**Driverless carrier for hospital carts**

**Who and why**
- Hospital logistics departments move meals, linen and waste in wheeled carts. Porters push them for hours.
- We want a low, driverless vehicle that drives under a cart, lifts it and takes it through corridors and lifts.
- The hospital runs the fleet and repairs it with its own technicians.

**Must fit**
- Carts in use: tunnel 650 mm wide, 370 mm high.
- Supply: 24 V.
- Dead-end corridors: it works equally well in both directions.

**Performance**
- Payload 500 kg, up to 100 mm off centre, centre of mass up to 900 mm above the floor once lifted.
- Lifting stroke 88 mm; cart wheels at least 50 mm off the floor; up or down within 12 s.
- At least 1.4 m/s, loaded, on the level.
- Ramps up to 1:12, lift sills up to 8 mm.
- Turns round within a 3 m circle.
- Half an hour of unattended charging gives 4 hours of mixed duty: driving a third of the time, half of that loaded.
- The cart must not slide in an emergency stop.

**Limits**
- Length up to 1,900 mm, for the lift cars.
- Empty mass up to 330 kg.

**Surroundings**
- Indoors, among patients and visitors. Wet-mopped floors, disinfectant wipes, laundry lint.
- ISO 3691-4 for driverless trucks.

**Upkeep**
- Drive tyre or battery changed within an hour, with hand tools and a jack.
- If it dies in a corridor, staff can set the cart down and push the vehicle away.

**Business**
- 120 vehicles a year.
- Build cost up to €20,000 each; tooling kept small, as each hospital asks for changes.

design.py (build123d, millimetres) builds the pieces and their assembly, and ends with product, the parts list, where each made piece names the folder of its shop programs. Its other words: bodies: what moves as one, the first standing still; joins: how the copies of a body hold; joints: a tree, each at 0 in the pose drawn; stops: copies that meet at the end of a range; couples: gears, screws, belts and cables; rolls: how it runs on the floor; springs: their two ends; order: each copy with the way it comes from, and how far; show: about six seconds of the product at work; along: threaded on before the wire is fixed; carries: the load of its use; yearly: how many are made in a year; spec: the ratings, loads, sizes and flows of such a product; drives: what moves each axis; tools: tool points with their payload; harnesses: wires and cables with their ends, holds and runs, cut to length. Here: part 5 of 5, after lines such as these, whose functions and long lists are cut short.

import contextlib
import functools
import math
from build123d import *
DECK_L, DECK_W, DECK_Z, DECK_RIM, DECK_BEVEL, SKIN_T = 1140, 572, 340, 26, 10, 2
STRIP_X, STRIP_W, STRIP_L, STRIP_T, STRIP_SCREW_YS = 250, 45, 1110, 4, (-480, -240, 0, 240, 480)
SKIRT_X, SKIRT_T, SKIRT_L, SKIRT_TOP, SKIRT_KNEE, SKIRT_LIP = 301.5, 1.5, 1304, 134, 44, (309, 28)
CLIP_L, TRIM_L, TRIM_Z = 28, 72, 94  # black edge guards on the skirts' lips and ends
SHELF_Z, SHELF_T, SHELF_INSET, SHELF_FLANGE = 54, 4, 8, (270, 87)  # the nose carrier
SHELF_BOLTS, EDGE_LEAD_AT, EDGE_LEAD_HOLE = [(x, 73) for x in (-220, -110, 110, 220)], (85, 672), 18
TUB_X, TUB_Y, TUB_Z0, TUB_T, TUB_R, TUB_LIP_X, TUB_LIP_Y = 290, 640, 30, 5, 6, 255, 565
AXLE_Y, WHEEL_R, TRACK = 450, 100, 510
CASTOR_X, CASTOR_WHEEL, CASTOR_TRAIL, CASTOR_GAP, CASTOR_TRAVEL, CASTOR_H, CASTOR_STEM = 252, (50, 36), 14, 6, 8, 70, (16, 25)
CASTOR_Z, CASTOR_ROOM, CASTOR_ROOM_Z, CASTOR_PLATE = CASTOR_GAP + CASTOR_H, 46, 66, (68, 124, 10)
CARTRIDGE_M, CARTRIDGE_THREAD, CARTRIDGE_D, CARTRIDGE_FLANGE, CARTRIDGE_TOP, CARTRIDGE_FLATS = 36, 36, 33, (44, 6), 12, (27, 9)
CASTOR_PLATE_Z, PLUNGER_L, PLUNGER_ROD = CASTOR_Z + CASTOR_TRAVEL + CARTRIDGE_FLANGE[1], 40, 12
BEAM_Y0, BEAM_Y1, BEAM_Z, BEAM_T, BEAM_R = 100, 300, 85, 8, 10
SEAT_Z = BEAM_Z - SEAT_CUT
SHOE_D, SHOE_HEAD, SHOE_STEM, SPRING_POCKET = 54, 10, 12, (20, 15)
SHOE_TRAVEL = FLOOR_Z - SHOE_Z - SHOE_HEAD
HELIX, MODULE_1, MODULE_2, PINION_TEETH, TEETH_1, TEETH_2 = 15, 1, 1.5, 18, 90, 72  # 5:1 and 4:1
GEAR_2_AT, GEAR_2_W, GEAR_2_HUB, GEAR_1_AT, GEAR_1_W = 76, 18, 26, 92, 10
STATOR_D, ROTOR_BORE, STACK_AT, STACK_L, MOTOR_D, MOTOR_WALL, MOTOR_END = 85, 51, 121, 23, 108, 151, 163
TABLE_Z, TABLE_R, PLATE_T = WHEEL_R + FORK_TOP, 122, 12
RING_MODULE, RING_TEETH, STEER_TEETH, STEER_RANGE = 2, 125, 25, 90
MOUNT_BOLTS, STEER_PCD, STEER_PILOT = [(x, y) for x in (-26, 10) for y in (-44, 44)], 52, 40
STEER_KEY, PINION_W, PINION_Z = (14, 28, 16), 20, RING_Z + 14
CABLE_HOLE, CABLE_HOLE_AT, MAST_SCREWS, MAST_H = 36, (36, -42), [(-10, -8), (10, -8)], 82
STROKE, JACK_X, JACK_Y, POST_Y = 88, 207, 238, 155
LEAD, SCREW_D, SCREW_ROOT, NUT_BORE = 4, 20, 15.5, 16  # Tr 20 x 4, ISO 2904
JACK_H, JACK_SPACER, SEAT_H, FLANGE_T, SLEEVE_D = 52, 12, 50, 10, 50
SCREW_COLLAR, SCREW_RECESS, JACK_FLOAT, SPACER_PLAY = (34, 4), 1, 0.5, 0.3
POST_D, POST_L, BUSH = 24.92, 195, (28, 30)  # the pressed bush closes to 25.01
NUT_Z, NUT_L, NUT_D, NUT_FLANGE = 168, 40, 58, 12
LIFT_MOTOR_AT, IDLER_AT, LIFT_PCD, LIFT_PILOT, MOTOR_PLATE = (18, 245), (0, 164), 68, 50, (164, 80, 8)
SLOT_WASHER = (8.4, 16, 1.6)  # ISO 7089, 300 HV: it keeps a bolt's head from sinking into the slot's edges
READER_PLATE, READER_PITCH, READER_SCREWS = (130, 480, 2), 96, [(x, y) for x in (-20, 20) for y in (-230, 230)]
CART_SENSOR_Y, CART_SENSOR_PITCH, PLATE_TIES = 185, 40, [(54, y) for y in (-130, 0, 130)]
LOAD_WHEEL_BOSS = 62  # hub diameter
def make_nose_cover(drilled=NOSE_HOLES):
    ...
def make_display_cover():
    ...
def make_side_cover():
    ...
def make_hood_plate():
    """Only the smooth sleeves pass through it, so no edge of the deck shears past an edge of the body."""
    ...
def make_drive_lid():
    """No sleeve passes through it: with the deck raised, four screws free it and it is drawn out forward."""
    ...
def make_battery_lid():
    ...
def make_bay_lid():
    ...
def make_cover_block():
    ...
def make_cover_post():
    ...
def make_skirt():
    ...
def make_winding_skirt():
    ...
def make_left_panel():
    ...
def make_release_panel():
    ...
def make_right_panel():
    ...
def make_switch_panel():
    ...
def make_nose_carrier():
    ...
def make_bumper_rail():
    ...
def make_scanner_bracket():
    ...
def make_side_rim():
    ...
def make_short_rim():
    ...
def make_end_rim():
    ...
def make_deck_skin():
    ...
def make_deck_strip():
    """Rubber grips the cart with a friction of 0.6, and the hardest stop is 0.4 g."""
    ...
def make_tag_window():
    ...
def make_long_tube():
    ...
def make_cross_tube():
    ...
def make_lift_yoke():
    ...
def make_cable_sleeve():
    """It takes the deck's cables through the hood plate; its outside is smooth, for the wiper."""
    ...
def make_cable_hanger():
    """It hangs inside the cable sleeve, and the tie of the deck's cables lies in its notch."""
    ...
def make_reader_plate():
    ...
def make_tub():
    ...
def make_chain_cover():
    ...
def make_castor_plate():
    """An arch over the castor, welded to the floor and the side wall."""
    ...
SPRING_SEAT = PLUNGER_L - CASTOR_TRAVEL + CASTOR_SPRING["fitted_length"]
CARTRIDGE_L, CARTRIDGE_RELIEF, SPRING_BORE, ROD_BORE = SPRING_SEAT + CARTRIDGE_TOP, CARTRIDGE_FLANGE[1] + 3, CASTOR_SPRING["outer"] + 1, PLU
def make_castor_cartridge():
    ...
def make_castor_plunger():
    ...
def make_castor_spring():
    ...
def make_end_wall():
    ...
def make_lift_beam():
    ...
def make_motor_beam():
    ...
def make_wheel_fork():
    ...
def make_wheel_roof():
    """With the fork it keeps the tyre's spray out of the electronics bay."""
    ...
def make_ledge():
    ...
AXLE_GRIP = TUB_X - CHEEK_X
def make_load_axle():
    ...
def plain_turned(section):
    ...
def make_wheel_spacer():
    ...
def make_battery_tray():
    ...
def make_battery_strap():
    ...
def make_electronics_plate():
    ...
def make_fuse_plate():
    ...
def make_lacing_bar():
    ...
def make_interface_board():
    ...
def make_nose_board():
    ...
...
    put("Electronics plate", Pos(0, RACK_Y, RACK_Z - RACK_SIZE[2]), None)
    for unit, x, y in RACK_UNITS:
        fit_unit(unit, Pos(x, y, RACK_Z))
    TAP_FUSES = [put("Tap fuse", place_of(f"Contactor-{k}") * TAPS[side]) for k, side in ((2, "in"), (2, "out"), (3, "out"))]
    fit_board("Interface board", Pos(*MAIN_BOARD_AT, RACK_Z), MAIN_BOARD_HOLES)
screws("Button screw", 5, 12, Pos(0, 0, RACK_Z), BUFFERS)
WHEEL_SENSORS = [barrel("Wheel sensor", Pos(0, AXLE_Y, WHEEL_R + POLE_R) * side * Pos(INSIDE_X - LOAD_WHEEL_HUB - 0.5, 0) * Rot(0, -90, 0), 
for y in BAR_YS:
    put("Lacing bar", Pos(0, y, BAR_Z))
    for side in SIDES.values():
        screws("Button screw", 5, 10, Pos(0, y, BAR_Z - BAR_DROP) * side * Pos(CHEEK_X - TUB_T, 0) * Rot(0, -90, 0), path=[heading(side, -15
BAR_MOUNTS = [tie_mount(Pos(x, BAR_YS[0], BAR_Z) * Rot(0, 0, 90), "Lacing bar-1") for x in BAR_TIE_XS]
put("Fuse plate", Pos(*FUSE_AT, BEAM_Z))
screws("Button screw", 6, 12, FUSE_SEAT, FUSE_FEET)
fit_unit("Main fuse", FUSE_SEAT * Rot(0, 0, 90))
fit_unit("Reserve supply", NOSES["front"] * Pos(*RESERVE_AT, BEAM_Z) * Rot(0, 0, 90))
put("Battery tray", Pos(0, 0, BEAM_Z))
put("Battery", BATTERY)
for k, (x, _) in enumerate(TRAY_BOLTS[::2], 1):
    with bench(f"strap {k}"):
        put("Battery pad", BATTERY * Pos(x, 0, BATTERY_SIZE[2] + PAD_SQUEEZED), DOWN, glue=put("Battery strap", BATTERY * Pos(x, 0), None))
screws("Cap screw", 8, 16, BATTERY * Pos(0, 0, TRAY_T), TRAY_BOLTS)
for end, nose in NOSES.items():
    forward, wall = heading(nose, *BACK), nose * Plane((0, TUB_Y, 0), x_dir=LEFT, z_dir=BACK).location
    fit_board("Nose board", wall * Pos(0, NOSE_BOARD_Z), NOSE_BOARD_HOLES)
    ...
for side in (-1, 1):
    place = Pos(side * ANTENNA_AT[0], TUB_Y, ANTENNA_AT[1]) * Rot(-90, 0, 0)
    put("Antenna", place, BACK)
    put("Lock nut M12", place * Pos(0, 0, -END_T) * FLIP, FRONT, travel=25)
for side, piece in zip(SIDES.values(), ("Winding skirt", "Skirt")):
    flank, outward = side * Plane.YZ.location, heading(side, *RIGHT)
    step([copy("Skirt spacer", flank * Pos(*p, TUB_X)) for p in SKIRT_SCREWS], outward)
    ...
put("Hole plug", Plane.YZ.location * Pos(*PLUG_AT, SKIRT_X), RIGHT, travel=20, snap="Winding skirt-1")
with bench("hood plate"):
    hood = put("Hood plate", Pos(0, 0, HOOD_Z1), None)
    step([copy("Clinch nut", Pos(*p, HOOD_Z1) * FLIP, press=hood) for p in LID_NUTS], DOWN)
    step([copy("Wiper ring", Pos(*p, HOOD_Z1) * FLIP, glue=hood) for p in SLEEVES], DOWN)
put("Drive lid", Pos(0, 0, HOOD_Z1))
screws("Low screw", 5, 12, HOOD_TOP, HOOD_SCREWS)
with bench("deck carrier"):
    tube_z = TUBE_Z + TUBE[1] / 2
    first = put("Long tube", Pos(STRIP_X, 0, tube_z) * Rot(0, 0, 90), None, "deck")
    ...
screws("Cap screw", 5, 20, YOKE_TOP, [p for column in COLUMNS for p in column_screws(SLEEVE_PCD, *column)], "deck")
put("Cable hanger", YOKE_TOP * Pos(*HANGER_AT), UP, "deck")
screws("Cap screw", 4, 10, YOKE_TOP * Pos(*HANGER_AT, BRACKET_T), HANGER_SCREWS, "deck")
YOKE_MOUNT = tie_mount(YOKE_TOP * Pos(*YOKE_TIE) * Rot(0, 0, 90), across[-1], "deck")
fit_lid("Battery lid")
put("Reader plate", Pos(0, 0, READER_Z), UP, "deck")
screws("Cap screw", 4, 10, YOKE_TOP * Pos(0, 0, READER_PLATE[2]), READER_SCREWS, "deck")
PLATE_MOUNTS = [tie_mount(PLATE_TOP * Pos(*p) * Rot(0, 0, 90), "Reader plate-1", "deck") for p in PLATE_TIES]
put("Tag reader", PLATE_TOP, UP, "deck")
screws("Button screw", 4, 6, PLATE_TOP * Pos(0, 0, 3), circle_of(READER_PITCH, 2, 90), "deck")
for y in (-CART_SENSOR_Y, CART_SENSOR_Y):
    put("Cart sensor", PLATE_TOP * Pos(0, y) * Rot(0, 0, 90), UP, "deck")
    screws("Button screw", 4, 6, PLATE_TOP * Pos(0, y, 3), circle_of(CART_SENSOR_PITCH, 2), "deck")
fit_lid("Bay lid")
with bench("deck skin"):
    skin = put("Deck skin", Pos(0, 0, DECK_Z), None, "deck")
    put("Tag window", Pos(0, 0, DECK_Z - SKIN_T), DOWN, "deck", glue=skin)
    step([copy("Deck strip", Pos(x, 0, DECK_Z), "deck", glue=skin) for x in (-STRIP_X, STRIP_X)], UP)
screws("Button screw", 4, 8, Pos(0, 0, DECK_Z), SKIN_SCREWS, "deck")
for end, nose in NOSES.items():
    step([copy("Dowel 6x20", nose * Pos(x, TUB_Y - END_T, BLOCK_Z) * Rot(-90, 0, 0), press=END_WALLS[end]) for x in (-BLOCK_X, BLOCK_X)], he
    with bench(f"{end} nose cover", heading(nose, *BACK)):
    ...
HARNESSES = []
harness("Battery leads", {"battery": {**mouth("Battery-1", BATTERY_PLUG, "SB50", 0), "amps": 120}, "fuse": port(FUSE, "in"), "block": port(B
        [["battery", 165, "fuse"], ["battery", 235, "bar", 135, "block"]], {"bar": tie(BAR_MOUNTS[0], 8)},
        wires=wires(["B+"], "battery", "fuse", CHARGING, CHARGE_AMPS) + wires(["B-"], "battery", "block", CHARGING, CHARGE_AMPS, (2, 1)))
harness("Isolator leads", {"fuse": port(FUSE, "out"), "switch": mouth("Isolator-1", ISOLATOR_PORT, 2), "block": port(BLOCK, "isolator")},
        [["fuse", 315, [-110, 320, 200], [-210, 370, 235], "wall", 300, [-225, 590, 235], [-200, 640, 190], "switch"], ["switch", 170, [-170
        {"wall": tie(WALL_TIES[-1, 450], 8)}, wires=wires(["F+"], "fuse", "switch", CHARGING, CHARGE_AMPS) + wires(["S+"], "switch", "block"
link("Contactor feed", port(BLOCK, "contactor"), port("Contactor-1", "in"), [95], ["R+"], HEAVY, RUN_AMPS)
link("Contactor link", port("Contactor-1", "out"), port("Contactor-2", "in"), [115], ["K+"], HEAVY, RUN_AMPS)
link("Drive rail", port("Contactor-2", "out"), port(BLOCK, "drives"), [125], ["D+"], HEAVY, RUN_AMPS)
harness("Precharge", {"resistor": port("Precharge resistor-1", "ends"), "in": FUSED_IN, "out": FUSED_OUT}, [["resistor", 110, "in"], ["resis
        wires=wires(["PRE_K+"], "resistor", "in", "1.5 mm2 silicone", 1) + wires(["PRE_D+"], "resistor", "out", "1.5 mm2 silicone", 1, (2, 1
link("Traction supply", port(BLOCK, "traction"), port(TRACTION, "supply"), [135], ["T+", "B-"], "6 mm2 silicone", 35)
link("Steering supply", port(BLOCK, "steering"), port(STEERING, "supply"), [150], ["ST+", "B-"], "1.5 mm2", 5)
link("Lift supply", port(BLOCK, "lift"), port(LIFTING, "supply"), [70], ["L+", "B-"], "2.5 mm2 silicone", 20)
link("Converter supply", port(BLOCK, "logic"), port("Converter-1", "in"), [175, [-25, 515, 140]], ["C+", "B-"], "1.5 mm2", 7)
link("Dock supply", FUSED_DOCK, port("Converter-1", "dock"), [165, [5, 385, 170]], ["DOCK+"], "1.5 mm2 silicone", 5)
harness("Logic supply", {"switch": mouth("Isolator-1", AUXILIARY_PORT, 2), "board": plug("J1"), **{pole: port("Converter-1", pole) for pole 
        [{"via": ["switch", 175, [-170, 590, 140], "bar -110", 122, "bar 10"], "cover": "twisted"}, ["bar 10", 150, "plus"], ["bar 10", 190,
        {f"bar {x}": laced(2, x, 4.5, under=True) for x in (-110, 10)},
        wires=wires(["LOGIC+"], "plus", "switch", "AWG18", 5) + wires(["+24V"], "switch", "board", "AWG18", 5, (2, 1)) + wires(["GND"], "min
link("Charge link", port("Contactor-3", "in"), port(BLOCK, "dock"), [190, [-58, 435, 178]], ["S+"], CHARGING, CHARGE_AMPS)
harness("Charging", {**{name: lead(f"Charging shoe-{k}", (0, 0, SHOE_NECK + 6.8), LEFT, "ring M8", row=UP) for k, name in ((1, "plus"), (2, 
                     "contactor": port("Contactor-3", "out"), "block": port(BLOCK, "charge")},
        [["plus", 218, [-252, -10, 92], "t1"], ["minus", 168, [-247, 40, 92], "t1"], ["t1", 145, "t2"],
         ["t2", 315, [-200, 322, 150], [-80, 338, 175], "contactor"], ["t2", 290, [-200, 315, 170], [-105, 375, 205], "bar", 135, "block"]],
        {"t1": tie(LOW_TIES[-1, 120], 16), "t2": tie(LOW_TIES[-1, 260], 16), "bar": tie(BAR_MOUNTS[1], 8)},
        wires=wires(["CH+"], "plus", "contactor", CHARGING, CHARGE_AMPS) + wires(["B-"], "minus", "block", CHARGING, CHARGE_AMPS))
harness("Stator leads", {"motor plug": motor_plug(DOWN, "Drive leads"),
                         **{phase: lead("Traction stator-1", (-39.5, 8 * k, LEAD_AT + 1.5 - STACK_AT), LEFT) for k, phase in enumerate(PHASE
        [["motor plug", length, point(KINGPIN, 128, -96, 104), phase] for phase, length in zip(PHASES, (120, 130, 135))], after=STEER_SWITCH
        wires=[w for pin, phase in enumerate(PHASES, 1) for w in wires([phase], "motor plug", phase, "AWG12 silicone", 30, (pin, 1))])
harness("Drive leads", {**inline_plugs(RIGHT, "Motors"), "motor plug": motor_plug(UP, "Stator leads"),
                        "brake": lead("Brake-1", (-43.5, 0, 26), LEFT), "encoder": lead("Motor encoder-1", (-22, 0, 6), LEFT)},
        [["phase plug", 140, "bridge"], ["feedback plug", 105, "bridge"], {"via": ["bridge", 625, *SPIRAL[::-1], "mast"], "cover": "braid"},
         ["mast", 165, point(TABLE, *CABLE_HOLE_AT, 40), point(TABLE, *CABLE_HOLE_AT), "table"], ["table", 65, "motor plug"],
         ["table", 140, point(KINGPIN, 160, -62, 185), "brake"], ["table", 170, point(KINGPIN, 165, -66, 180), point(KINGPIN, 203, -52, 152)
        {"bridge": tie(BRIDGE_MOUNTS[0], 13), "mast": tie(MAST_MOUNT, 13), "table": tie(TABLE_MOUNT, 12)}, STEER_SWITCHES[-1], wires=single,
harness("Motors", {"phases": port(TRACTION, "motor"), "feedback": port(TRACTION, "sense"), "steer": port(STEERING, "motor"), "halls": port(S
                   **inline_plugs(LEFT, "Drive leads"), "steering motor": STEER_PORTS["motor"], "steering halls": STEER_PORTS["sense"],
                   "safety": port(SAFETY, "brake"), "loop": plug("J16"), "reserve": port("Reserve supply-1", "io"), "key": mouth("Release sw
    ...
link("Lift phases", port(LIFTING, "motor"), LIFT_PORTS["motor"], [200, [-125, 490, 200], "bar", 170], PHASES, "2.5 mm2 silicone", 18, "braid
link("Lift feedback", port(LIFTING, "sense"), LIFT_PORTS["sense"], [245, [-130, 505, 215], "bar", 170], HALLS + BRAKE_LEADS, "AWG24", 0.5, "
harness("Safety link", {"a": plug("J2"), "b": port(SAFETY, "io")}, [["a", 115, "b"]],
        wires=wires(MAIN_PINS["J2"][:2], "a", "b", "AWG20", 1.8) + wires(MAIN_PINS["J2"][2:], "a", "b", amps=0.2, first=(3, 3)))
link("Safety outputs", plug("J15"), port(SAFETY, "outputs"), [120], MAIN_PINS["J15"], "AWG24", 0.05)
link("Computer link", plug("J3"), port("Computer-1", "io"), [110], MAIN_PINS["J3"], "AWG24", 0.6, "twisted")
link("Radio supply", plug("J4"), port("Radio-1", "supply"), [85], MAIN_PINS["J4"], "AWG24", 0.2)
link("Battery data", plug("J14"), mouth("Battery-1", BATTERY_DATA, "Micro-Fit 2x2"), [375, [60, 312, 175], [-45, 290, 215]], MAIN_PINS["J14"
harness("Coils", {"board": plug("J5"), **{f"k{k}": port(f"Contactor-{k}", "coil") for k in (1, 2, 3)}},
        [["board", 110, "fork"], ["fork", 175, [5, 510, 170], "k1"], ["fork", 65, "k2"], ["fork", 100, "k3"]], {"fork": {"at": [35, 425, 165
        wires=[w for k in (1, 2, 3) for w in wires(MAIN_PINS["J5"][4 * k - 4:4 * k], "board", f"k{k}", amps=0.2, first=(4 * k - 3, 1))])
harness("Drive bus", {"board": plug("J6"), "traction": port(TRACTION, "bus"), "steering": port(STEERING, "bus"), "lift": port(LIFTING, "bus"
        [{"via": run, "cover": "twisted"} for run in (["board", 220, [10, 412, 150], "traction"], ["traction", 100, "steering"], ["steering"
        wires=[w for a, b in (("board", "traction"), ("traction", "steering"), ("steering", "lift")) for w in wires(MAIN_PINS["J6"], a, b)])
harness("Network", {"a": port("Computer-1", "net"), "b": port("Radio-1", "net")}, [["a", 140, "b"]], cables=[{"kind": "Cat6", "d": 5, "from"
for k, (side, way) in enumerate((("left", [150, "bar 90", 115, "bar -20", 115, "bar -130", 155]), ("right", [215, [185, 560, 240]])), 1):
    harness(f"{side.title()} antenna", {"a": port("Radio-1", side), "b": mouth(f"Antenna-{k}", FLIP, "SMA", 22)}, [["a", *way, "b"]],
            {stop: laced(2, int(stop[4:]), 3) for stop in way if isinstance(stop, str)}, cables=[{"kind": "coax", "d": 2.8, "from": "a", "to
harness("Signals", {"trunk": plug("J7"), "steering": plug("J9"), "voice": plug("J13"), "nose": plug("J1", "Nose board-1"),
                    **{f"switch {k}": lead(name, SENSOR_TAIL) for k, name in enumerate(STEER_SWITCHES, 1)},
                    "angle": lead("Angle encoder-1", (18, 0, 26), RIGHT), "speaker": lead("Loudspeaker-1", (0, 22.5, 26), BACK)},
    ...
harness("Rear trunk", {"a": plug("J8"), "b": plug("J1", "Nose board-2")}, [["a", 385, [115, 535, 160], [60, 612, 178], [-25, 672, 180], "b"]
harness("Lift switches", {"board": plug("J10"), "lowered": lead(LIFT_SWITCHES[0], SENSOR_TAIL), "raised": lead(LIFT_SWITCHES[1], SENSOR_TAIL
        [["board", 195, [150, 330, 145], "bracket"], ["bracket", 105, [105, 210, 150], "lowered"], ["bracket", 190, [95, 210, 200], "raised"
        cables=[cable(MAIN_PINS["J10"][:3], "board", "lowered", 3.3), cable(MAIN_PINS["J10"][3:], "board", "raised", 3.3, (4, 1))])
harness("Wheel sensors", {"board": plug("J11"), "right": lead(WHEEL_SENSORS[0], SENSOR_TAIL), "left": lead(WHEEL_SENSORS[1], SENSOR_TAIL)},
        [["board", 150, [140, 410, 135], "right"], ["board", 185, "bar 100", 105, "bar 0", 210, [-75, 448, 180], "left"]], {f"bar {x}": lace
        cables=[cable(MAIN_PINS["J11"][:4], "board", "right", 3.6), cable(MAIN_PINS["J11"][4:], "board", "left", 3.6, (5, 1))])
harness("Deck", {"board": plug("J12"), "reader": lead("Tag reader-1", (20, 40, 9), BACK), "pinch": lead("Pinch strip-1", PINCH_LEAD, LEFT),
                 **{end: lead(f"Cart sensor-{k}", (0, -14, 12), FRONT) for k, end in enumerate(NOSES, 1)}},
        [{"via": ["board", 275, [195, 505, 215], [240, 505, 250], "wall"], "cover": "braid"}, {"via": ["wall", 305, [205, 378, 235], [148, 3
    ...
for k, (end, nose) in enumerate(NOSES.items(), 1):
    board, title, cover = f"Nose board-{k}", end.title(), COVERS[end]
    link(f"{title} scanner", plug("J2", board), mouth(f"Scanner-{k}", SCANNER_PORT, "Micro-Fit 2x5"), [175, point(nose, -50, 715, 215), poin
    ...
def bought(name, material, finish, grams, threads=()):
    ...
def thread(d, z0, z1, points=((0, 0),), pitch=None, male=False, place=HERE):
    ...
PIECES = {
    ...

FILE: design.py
    **{name: bought(f"parallel key DIN6885 A {name[4:].replace('x', ' x ')}, steel C45", "steel C45", "steel", round(math.prod(map(int, name[4:].split("x"))) * 0.0072, 1))
       for name in PLACES if name.startswith("Key")},
    **FASTENERS,
}
PIECES["Load axle"]["threads"] = thread(20, AXLE_GRIP + 8, AXLE_GRIP + 1, pitch=1, male=True)
PIECES["Castor cartridge"]["threads"] = thread(CARTRIDGE_M, CARTRIDGE_THREAD, CARTRIDGE_RELIEF, male=True)
PIECES["Castor plate"]["threads"] = thread(CARTRIDGE_M, CASTOR_PLATE_Z, CASTOR_PLATE_Z + CASTOR_PLATE[2], [(CASTOR_X, 0)])
PIECES["Charging shoe"]["threads"] = thread(8, SHOE_NECK + 19, SHOE_NECK + 2, male=True)


# ================================================================ joints
def hinge(name, place, on="frame", moves=None, **more):
    return {"name": name, "type": "hinge", "on": on, "moves": moves or name, "at": point(place), "axis": heading(place), **more}

JOINTS = [
    hinge("steering", TABLE, moves="fork", range=[-STEER_RANGE, STEER_RANGE]),  # the controller's range; the lugs meet the steering mount at 96.6 degrees
    hinge("traction", HUB, "fork", "drive wheel"),
    hinge("layshaft", LAY * Pos(0, 0, GEAR_2_AT), "fork"),
    hinge("rotor", MOTOR * Pos(0, 0, STACK_AT), "fork"),
    hinge("steering pinion", STEERER),
    hinge("encoder pinion", ANGLE_ENCODER),
    hinge("right wheel", Pos(TRACK / 2, AXLE_Y, WHEEL_R) * Rot(0, 90, 0)),
    hinge("left wheel", Pos(-TRACK / 2, AXLE_Y, WHEEL_R) * Rot(0, 90, 0)),
    *[{"name": f"{name} plunger", "type": "slide", "on": "frame", "moves": f"{name} plunger", "at": point(stem, z=PLUNGER_L / 2), "axis": UP, "range": [0, CASTOR_TRAVEL]}
      for name, stem in CASTORS.items()],
    *[hinge(f"{name} castor", stem * Pos(0, 0, -CASTOR_HEAD), f"{name} plunger") for name, stem in CASTORS.items()],
    *[hinge(f"{name} castor wheel", stem * CASTOR_AXLE, f"{name} castor") for name, stem in CASTORS.items()],
    {"name": "lift", "type": "slide", "on": "frame", "moves": "deck", "at": [JACK_X, POST_Y, SEAT_Z + SEAT_H], "axis": UP, "range": [0, STROKE]},
    *[hinge(f"screw {k}", Pos(*p, BEAM_Z)) for k, p in enumerate(JACKS, 1)],
    hinge("lift shaft", Pos(*LIFT_MOTOR_AT, BEAM_Z)),
    hinge("idler", IDLER),
    hinge("winder", WINDER, holds_by=["Lift motor worm-1", "Lift motor-1"]),
    *[{"name": body, "type": "slide", "on": "frame", "moves": body, "at": point(shoe, z=SHOE_NECK), "axis": UP, "range": [0, SHOE_TRAVEL]} for body, shoe in SHOE_PLACES.items()],
]
# The motors drive; each train is listed from its axis back to its motor
COUPLES = [
    {"follows": "layshaft", "drive": "traction", "ratio": -TEETH_2 / PINION_TEETH, "between": ["Layshaft-1", "Output gear-1"]},
    {"follows": "rotor", "drive": "layshaft", "ratio": -TEETH_1 / PINION_TEETH, "between": ["Rotor shaft-1", "Lay gear-1"]},
    {"follows": "steering pinion", "drive": "steering", "ratio": -RING_TEETH / STEER_TEETH, "between": ["Steering pinion-1", "Slewing gear-1"]},
    {"follows": "encoder pinion", "drive": "steering", "ratio": -RING_TEETH / STEER_TEETH, "between": ["Encoder pinion-1", "Slewing gear-1"]},
    *[{"follows": f"screw {k}", "drive": "lift", "ratio": -360 / LEAD, "between": [f"Lift screw-{k}", f"Lift nut-{k}"]} for k in range(1, 5)],
    *[{"follows": "lift shaft", "drive": f"screw {k}", "ratio": 1, "between": ["Sprocket-5", f"Sprocket-{k}"], "belt": "Chain-1"} for k in range(1, 5)],
    {"follows": "idler", "drive": "screw 1", "between": ["Idler-1", "Sprocket-1"], "belt": "Chain-1", "crossed": True},
]


def copies(name, shape):
    return [place * shape for place in PLACES[name]]


if __name__ == "__main__":
    assembly = Compound(children=[
        *copies("Tub", make_tub()),  # Tub
        *copies("Lift beam", make_lift_beam()),  # Lift beam
        *copies("Motor beam", make_motor_beam()),  # Motor beam
        *copies("Ledge", make_ledge()),  # Ledge
        *copies("Wheel fork", make_wheel_fork()),  # Wheel fork
        *copies("Wheel roof", make_wheel_roof()),  # Wheel roof
        *copies("End wall", make_end_wall()),  # End wall
        *copies("Castor plate", make_castor_plate()),  # Castor plate
        *copies("Tie mount", make_tie_mount()),  # Tie mount
        *copies("Load wheel", make_load_wheel_centre()),  # Load wheel
        *copies("Load tyre", make_load_wheel_tread()),  # Load tyre
        *copies("Load wheel bearings", make_load_wheel_bearings()),  # Load wheel bearings
        *copies("Magnet ring", ring(LOAD_WHEEL_BOSS + 0.2, 90, 8)),  # Magnet ring
        *copies("Wheel spacer", make_wheel_spacer()),  # Wheel spacer
        *copies("Load axle", make_load_axle()),  # Load axle
        *copies("Axle nut", slotted_nut(20, 32, 6)),  # Axle nut
        *copies("Castor stem", make_castor_stem()),  # Castor stem
        *copies("Castor fork", make_castor_fork()),  # Castor fork
        *copies("Castor wheel", make_castor_wheel()),  # Castor wheel
        *copies("Castor cartridge", make_castor_cartridge()),  # Castor cartridge
        *copies("Castor plunger", make_castor_plunger()),  # Castor plunger
        *copies("Castor spring", make_castor_spring()),  # Castor spring
        *copies("Contact block", make_contact_block()),  # Contact block
        *copies("Large washer M5", ring(5.3, 15, 1)),  # Large washer M5
        *copies("Cap screw M5x55", cap_screw(5, 55)),  # Cap screw M5x55
        *copies("Shoe spring", make_shoe_spring()),  # Shoe spring
        *copies("Charging shoe", make_charging_shoe()),  # Charging shoe
        *copies("Nut M8", hex_nut(8, 13, 6.8)),  # Nut M8
        *copies("Loudspeaker", make_loudspeaker()),  # Loudspeaker
        *copies("Button screw M4x6", button_screw(4, 6)),  # Button screw M4x6
        *copies("Antistatic strap", make_antistatic_strap()),  # Antistatic strap
        *copies("Button screw M5x8", button_screw(5, 8)),  # Button screw M5x8
        *copies("Gear case", make_gear_case()),  # Gear case
        *copies("Button screw M6x8", button_screw(6, 8)),  # Button screw M6x8
        *copies("Shaft seal", make_shaft_seal()),  # Shaft seal
        *copies("Bearing 6205 outer ring", outer_ring("6205")),  # Bearing 6205 outer ring
        *copies("Bearing 6205 inner ring", inner_ring("6205")),  # Bearing 6205 inner ring
        *copies("Drive axle", make_drive_axle()),  # Drive axle
        *copies("Key 8x7x50", parallel_key(8, 7, 50)),  # Key 8x7x50
        *copies("Key 8x7x22", parallel_key(8, 7, 22)),  # Key 8x7x22
        *copies("Bearing 6002 outer ring", outer_ring("6002")),  # Bearing 6002 outer ring
        *copies("Bearing 6002 inner ring", inner_ring("6002")),  # Bearing 6002 inner ring
        *copies("Output gear", make_output_gear()),  # Output gear
        *copies("Axle washer", ring(6.6, 32, 3)),  # Axle washer
        *copies("Button screw M6x12", button_screw(6, 12)),  # Button screw M6x12
        *copies("Layshaft", make_layshaft()),  # Layshaft
        *copies("Key 6x6x12", parallel_key(6, 6, 12)),  # Key 6x6x12
        *copies("Lay gear", make_lay_gear()),  # Lay gear
        *copies("Dowel 4x16", dowel(4, 16)),  # Dowel 4x16
        *copies("Gear lid", make_gear_lid()),  # Gear lid
        *copies("Bearing 6805 outer ring", outer_ring("6805")),  # Bearing 6805 outer ring
        *copies("Bearing 6805 inner ring", inner_ring("6805")),  # Bearing 6805 inner ring
        *copies("Cap screw M5x25", cap_screw(5, 25)),  # Cap screw M5x25
        *copies("Rotor shaft", make_rotor_shaft()),  # Rotor shaft
        *copies("Traction rotor", ring(ROTOR_BORE, 61.8, STACK_L)),  # Traction rotor
        *copies("Motor housing", make_motor_housing()),  # Motor housing
        *copies("Traction stator", make_stator()),  # Traction stator
        *copies("Cap screw M5x60", cap_screw(5, 60)),  # Cap screw M5x60
        *copies("Key 5x5x16", parallel_key(5, 5, 16)),  # Key 5x5x16
        *copies("Brake", make_brake()),  # Brake
        *copies("Brake disc", make_brake_disc()),  # Brake disc
        *copies("Cap screw M4x50", cap_screw(4, 50)),  # Cap screw M4x50
        *copies("Motor encoder", make_motor_encoder()),  # Motor encoder
        *copies("Encoder disc", make_encoder_disc()),  # Encoder disc
        *copies("Set screw M3x3", set_screw(3, 3)),  # Set screw M3x3
        *copies("Cap screw M3x8", cap_screw(3, 8)),  # Cap screw M3x8
        *copies("Drive wheel", make_drive_wheel()),  # Drive wheel
        *copies("Drive tyre", make_drive_tyre()),  # Drive tyre
        *copies("Axle spacer", make_axle_spacer()),  # Axle spacer
        *copies("Fork leg", make_fork_leg()),  # Fork leg
        *copies("Turntable", make_turntable()),  # Turntable
        *copies("Splash guard", make_splash_guard()),  # Splash guard
        *copies("Countersunk screw M8x25", sunk_screw(8, 25)),  # Countersunk screw M8x25
        *copies("Turntable grommet", grommet(CABLE_HOLE, PLATE_T)),  # Turntable grommet
        *copies("Cable mast", make_cable_mast()),  # Cable mast
        *copies("Cap screw M4x10", cap_screw(4, 10)),  # Cap screw M4x10
        *copies("Slewing gear", make_slewing_gear()),  # Slewing gear
        *copies("Slewing ring", make_slewing_ring()),  # Slewing ring
        *copies("Cap screw M8x25", cap_screw(8, 25)),  # Cap screw M8x25
        *copies("Drive bridge", make_drive_bridge()),  # Drive bridge
        *copies("Angle encoder", make_angle_encoder()),  # Angle encoder
        *copies("Angle encoder shaft", make_angle_encoder_shaft()),  # Angle encoder shaft
        *copies("Encoder pinion", make_encoder_pinion()),  # Encoder pinion
        *copies("Set screw M4x8", set_screw(4, 8)),  # Set screw M4x8
        *copies("Steering mount", make_steering_mount()),  # Steering mount
        *copies("Steering motor", gearmotor(*STEER_MOTOR, STEER_PILOT, STEER_KEY[0], STEER_SCREWS)),  # Steering motor
        *copies("Steering motor shaft", gearmotor_shaft(STEER_KEY, STEER_SHAFT_L, 5)),  # Steering motor shaft
        *copies("Cap screw M5x20", cap_screw(5, 20)),  # Cap screw M5x20
        *copies("Steering pinion", make_steering_pinion()),  # Steering pinion
        *copies("Pinion washer", ring(5.3, 20, 1.5)),  # Pinion washer
        *copies("Button screw M5x12", button_screw(5, 12)),  # Button screw M5x12
        *copies("Inductive switch", barrel_sensor()),  # Inductive switch
        *copies("Lock nut M12", hex_nut(12, 17, 4)),  # Lock nut M12
        *copies("Dowel 6x20", dowel(6, 20)),  # Dowel 6x20
        *copies("Cap screw M10x25", cap_screw(10, 25)),  # Cap screw M10x25
        *copies("Jack housing", make_jack_housing()),  # Jack housing
        *copies("Bearing 6004 outer ring", outer_ring("6004")),  # Bearing 6004 outer ring
        *copies("Bearing 6004 inner ring", inner_ring("6004")),  # Bearing 6004 inner ring
        *copies("Thrust housing washer", make_thrust_housing_washer()),  # Thrust housing washer
        *copies("Thrust balls", make_thrust_balls()),  # Thrust balls
        *copies("Thrust shaft washer", make_thrust_shaft_washer()),  # Thrust shaft washer
        *copies("Lift screw", make_lift_screw()),  # Lift screw
        *copies("Inner spacer", ring(20.1, 26, JACK_SPACER)),  # Inner spacer
        *copies("Outer spacer", ring(37, 41.9, JACK_SPACER - SPACER_PLAY)),  # Outer spacer
        *copies("Shim ring", ring(20.1, 28, 2)),  # Shim ring
        *copies("Key 6x6x20", parallel_key(6, 6, 20)),  # Key 6x6x20
        *copies("Sprocket", make_sprocket()),  # Sprocket
        *copies("End washer", ring(6.6, 28, 3)),  # End washer
        *copies("Cap screw M8x20", cap_screw(8, 20)),  # Cap screw M8x20
        *copies("Bellows", make_bellows()),  # Bellows
        *copies("Nut sleeve", make_nut_sleeve()),  # Nut sleeve
        *copies("Lift nut", make_lift_nut()),  # Lift nut
        *copies("Grease nipple", make_grease_nipple()),  # Grease nipple
        *copies("Cap screw M5x16", cap_screw(5, 16)),  # Cap screw M5x16
        *copies("Stop collar", ring(8.4, 25, 5)),  # Stop collar
        *copies("Cap screw M8x16", cap_screw(8, 16)),  # Cap screw M8x16
        *copies("Post seat", make_post_seat()),  # Post seat
        *copies("Guide post", make_guide_post()),  # Guide post
        *copies("Guide sleeve", make_guide_sleeve()),  # Guide sleeve
        *copies("Guide bush", ring(25.08, BUSH[0] + 0.07, BUSH[1])),  # Guide bush
        *copies("Idler post", make_idler_post()),  # Idler post
        *copies("Cap screw M6x16", cap_screw(6, 16)),  # Cap screw M6x16
        *copies("Idler hub", make_idler_hub()),  # Idler hub
        *copies("Idler", make_idler()),  # Idler
        *copies("Motor plate", make_motor_plate()),  # Motor plate
        *copies("Lift motor", make_lift_motor()),  # Lift motor
        *copies("Lift motor shaft", gearmotor_shaft(LIFT_KEY, LIFT_SHAFT_L, 6)),  # Lift motor shaft
        *copies("Lift motor worm", make_lift_motor_worm()),  # Lift motor worm
        *copies("Countersunk screw M5x16", sunk_screw(5, 16)),  # Countersunk screw M5x16
        *copies("Washer M8", ring(*SLOT_WASHER)),  # Washer M8
        *copies("Chain", make_chain()),  # Chain
        *copies("Chain cover", make_chain_cover()),  # Chain cover
        *copies("Low screw M5x6", low_screw(5, 6)),  # Low screw M5x6
        *copies("Winding shaft", make_winding_shaft()),  # Winding shaft
        *copies("Switch bracket", make_switch_bracket()),  # Switch bracket
        *copies("Rubber mount", make_rubber_mount()),  # Rubber mount
        *copies("Electronics plate", make_electronics_plate()),  # Electronics plate
        *copies("Traction controller", make_unit("Traction controller")),  # Traction controller
        *copies("Servo controller", make_unit("Servo controller")),  # Servo controller
        *copies("Fuse block", make_unit("Fuse block")),  # Fuse block
        *copies("Contactor", make_unit("Contactor")),  # Contactor
        *copies("Tap fuse", make_tap_fuse()),  # Tap fuse
        *copies("Precharge resistor", make_unit("Precharge resistor")),  # Precharge resistor
        *copies("Safety controller", make_unit("Safety controller")),  # Safety controller
        *copies("Converter", make_unit("Converter")),  # Converter
        *copies("Computer", make_unit("Computer")),  # Computer
        *copies("Radio", make_unit("Radio")),  # Radio
        *copies("Standoff", make_standoff()),  # Standoff
        *copies("Interface board", make_interface_board()),  # Interface board
        *copies("Cap screw M3x6", cap_screw(3, 6)),  # Cap screw M3x6
        *copies("Wheel sensor", barrel_sensor()),  # Wheel sensor
        *copies("Lacing bar", make_lacing_bar()),  # Lacing bar
        *copies("Button screw M5x10", button_screw(5, 10)),  # Button screw M5x10
        *copies("Main fuse", make_unit("Main fuse")),  # Main fuse
        *copies("Fuse plate", make_fuse_plate()),  # Fuse plate
        *copies("Reserve supply", make_unit("Reserve supply")),  # Reserve supply
        *copies("Battery tray", make_battery_tray()),  # Battery tray
        *copies("Battery", make_battery()),  # Battery
        *copies("Battery strap", make_battery_strap()),  # Battery strap
        *copies("Battery pad", make_battery_pad()),  # Battery pad
        *copies("Nose board", make_nose_board()),  # Nose board
        *copies("Bumper rail", make_bumper_rail()),  # Bumper rail
        *copies("Safety edge", make_safety_edge()),  # Safety edge
        *copies("Nose carrier", make_nose_carrier()),  # Nose carrier
        *copies("Nose grommet", grommet(EDGE_LEAD_HOLE, SHELF_T)),  # Nose grommet
        *copies("Countersunk screw M4x12", sunk_screw(4, 12)),  # Countersunk screw M4x12
        *copies("Cap screw M8x12", cap_screw(8, 12)),  # Cap screw M8x12
        *copies("Scanner bracket", make_scanner_bracket()),  # Scanner bracket
        *copies("Scanner", make_scanner()),  # Scanner
        *copies("Scanner hood", make_scanner_hood()),  # Scanner hood
        *copies("Button screw M4x8", button_screw(4, 8)),  # Button screw M4x8
        *copies("Left panel", make_left_panel()),  # Left panel
        *copies("Release panel", make_release_panel()),  # Release panel
        *copies("Release switch", make_release_switch()),  # Release switch
        *copies("Release key", make_release_key()),  # Release key
        *copies("Ultrasonic sensor", make_ultrasonic_sensor()),  # Ultrasonic sensor
        *copies("Transducer", make_transducer()),  # Transducer
        *copies("Lock nut M18", hex_nut(18, 24, 4)),  # Lock nut M18
        *copies("Docking photocell", make_docking_photocell()),  # Docking photocell
        *copies("Right panel", make_right_panel()),  # Right panel
        *copies("Service socket", make_service_socket()),  # Service socket
        *copies("Switch panel", make_switch_panel()),  # Switch panel
        *copies("Isolator", make_isolator()),  # Isolator
        *copies("Isolator knob", make_isolator_knob()),  # Isolator knob
        *copies("Antenna", make_antenna()),  # Antenna
        *copies("Skirt spacer", ring(5.3, 12, SKIRT_X - SKIRT_T - TUB_X)),  # Skirt spacer
        *copies("Skirt", make_skirt()),  # Skirt
        *copies("Winding skirt", make_winding_skirt()),  # Winding skirt
        *copies("Hole plug", make_hole_plug()),  # Hole plug
        *copies("Button screw M5x18", button_screw(5, 18)),  # Button screw M5x18
        *copies("Skirt clip", edge_guard(CLIP_L)),  # Skirt clip
        *copies("Skirt trim", edge_guard(TRIM_L)),  # Skirt trim
        *copies("Side cover", make_side_cover()),  # Side cover
        *copies("Hood plate", make_hood_plate()),  # Hood plate
        *copies("Drive lid", make_drive_lid()),  # Drive lid
        *copies("Clinch nut", plain_turned([(5, -0.9), (6.4, -0.9), (6.4, 0), (8.7, 0), (8.7, 2), (5, 2)])),  # Clinch nut
        *copies("Wiper ring", ring(SLEEVE_D, SLEEVE_D + 14, 6)),  # Wiper ring
        *copies("Battery lid", make_battery_lid()),  # Battery lid
        *copies("Nose cover", make_nose_cover()),  # Nose cover
        *copies("Cover block", make_cover_block()),  # Cover block
        *copies("Cover post", make_cover_post()),  # Cover post
        *copies("Insert", plain_turned([(5, -8), (6, -8), (6, 0), (5, 0)])),  # Insert
        *copies("Left lamp", make_left_lamp()),  # Left lamp
        *copies("Button screw M4x10", button_screw(4, 10)),  # Button screw M4x10
        *copies("Right lamp", make_right_lamp()),  # Right lamp
        *copies("Stop legend", make_stop_legend()),  # Stop legend
        *copies("Stop button", button_body(22, 32, 12, 24, 40)),  # Stop button
        *copies("Stop button head", make_stop_head()),  # Stop button head
        *copies("Button nut M22", slotted_nut(22, 29, 6)),  # Button nut M22

        *copies("Start button", button_body(22, 40, 12, 27, 34)),  # Start button
        *copies("Start button cap", button_cap(27, 9, 16)),  # Start button cap
        *copies("Reset button", button_body(16, 24, 4, 18, 28)),  # Reset button
        *copies("Reset button cap", button_cap(18, 1, 7)),  # Reset button cap
        *copies("Button nut M16", slotted_nut(16, 22, 5)),  # Button nut M16
        *copies("Bay lid", make_bay_lid()),  # Bay lid
        *copies("Low screw M5x12", low_screw(5, 12)),  # Low screw M5x12
        *copies("Display cover", make_display_cover()),  # Display cover
        *copies("Display", make_display()),  # Display
        *copies("Display glass", make_display_glass()),  # Display glass
        *copies("Display keys", make_display_keys()),  # Display keys
        *copies("Cap screw M3x10", cap_screw(3, 10)),  # Cap screw M3x10
        *copies("Long tube", make_long_tube()),  # Long tube
        *copies("Cross tube", make_cross_tube()),  # Cross tube
        *copies("Lift yoke", make_lift_yoke()),  # Lift yoke
        *copies("Cable sleeve", make_cable_sleeve()),  # Cable sleeve
        *copies("Cable hanger", make_cable_hanger()),  # Cable hanger
        *copies("Side rim", make_side_rim()),  # Side rim
        *copies("Short rim", make_short_rim()),  # Short rim
        *copies("End rim", make_end_rim()),  # End rim
        *copies("Pinch strip", make_pinch_strip()),  # Pinch strip
        *copies("Reader plate", make_reader_plate()),  # Reader plate
        *copies("Tag reader", eared_box(80, 80, 18, READER_PITCH)),  # Tag reader
        *copies("Cart sensor", eared_box(24, 28, 18, CART_SENSOR_PITCH)),  # Cart sensor
        *copies("Deck skin", make_deck_skin()),  # Deck skin
        *copies("Tag window", make_tag_window()),  # Tag window
        *copies("Deck strip", make_deck_strip()),  # Deck strip
    ])

product = {
    "name": "Hospital cart carrier",
    "yearly": 120,
    "pieces": PIECES,
    "bodies": BODIES,
    "joins": JOINS,
    "joints": JOINTS,
    "couples": COUPLES,
    "stops": [{"joint": "lift", "at": 0, "between": ["Guide sleeve-1", "Post seat-1"]}, {"joint": "lift", "at": STROKE, "between": ["Lift nut-1", "Stop collar-1"]},
              *[{"joint": body, "at": SHOE_TRAVEL, "between": [f"Charging shoe-{k}", "Contact block-1"]} for k, body in enumerate(SHOE_PLACES, 1)],
              *[{"joint": f"{name} plunger", "at": at, "between": [f"{piece}-{k}", f"Castor cartridge-{k}"]}
                for k, name in enumerate(CASTORS, 1) for at, piece in ((0, "End washer"), (CASTOR_TRAVEL, "Castor stem"))]],
    "springs": [*[{"copy": f"Shoe spring-{k}", "from": [body, point(shoe, z=SHOE_HEAD)], "to": ["frame", point(shoe, z=SHOE_HEAD + SHOE_SPRING["fitted_length"])]}
                  for k, (body, shoe) in enumerate(SHOE_PLACES.items(), 1)],
                *[{"copy": f"Castor spring-{k}", "from": [f"{name} plunger", point(stem, z=PLUNGER_L)], "to": ["frame", point(stem, z=CASTOR_TRAVEL + SPRING_SEAT)]}
                  for k, (name, stem) in enumerate(CASTORS.items(), 1)],
                *[{"copy": f"Bellows-{k}", "from": ["frame", [*p, SEAT_Z + JACK_H]], "to": ["deck", [*p, NUT_Z]]} for k, p in enumerate(JACKS, 1)]],
    "rolls": {"along": FRONT, "wheels": [["traction", "Drive tyre-1"], ["right wheel", "Load tyre-1"], ["left wheel", "Load tyre-2"]], "driven_by": "traction"},
    "drives": [
        # 2.4 N m x 20 x 0.95 at 153 rpm, which is 1.6 m/s
        {"joint": "traction", "by": ["Traction stator-1", "Traction rotor-1"], "rated": 45, "peak": 100, "speed": 917, "brake": True},
        # 14 N m x 5 x 0.9 at 10 rpm
        {"joint": "steering", "by": ["Steering motor-1", "Steering motor shaft-1"], "rated": 60, "peak": 120, "speed": 60, "brake": False},
        # 22 N m x 0.9 on the chain and 0.23 in poorly greased threads of lead 4, at 150 rpm
        {"joint": "lift", "by": ["Lift motor-1", "Lift motor shaft-1"], "rated": 7000, "peak": 12000, "speed": 10, "brake": True},
    ],
    "tools": [{"on": "Deck skin-1", "at": [0, 0, DECK_Z + STRIP_T], "payload_kg": 500}],
    "carries": [{"on": ["Deck strip-1", "Deck strip-2"], "newtons": 4905}],
    "harnesses": HARNESSES,
    "order": STEPS[0],
    "show": [{"light": True, "seconds": 0.3}, {"move": {"traction": 240}, "seconds": 1.2}, {"move": {"lift": STROKE}, "seconds": 1.5}, {"move": {"traction": 480}, "seconds": 1.2},
             {"move": {"steering": STEER_RANGE}, "seconds": 1.5}, {"move": {"steering": 0, "lift": 0}, "seconds": 1.5}, {"move": {"traction": 0}, "seconds": 1.5}],
    "spec": {"size": [1704, 629, 344], "grams": 290000, "volts": 24, "run_hours": 4},
}
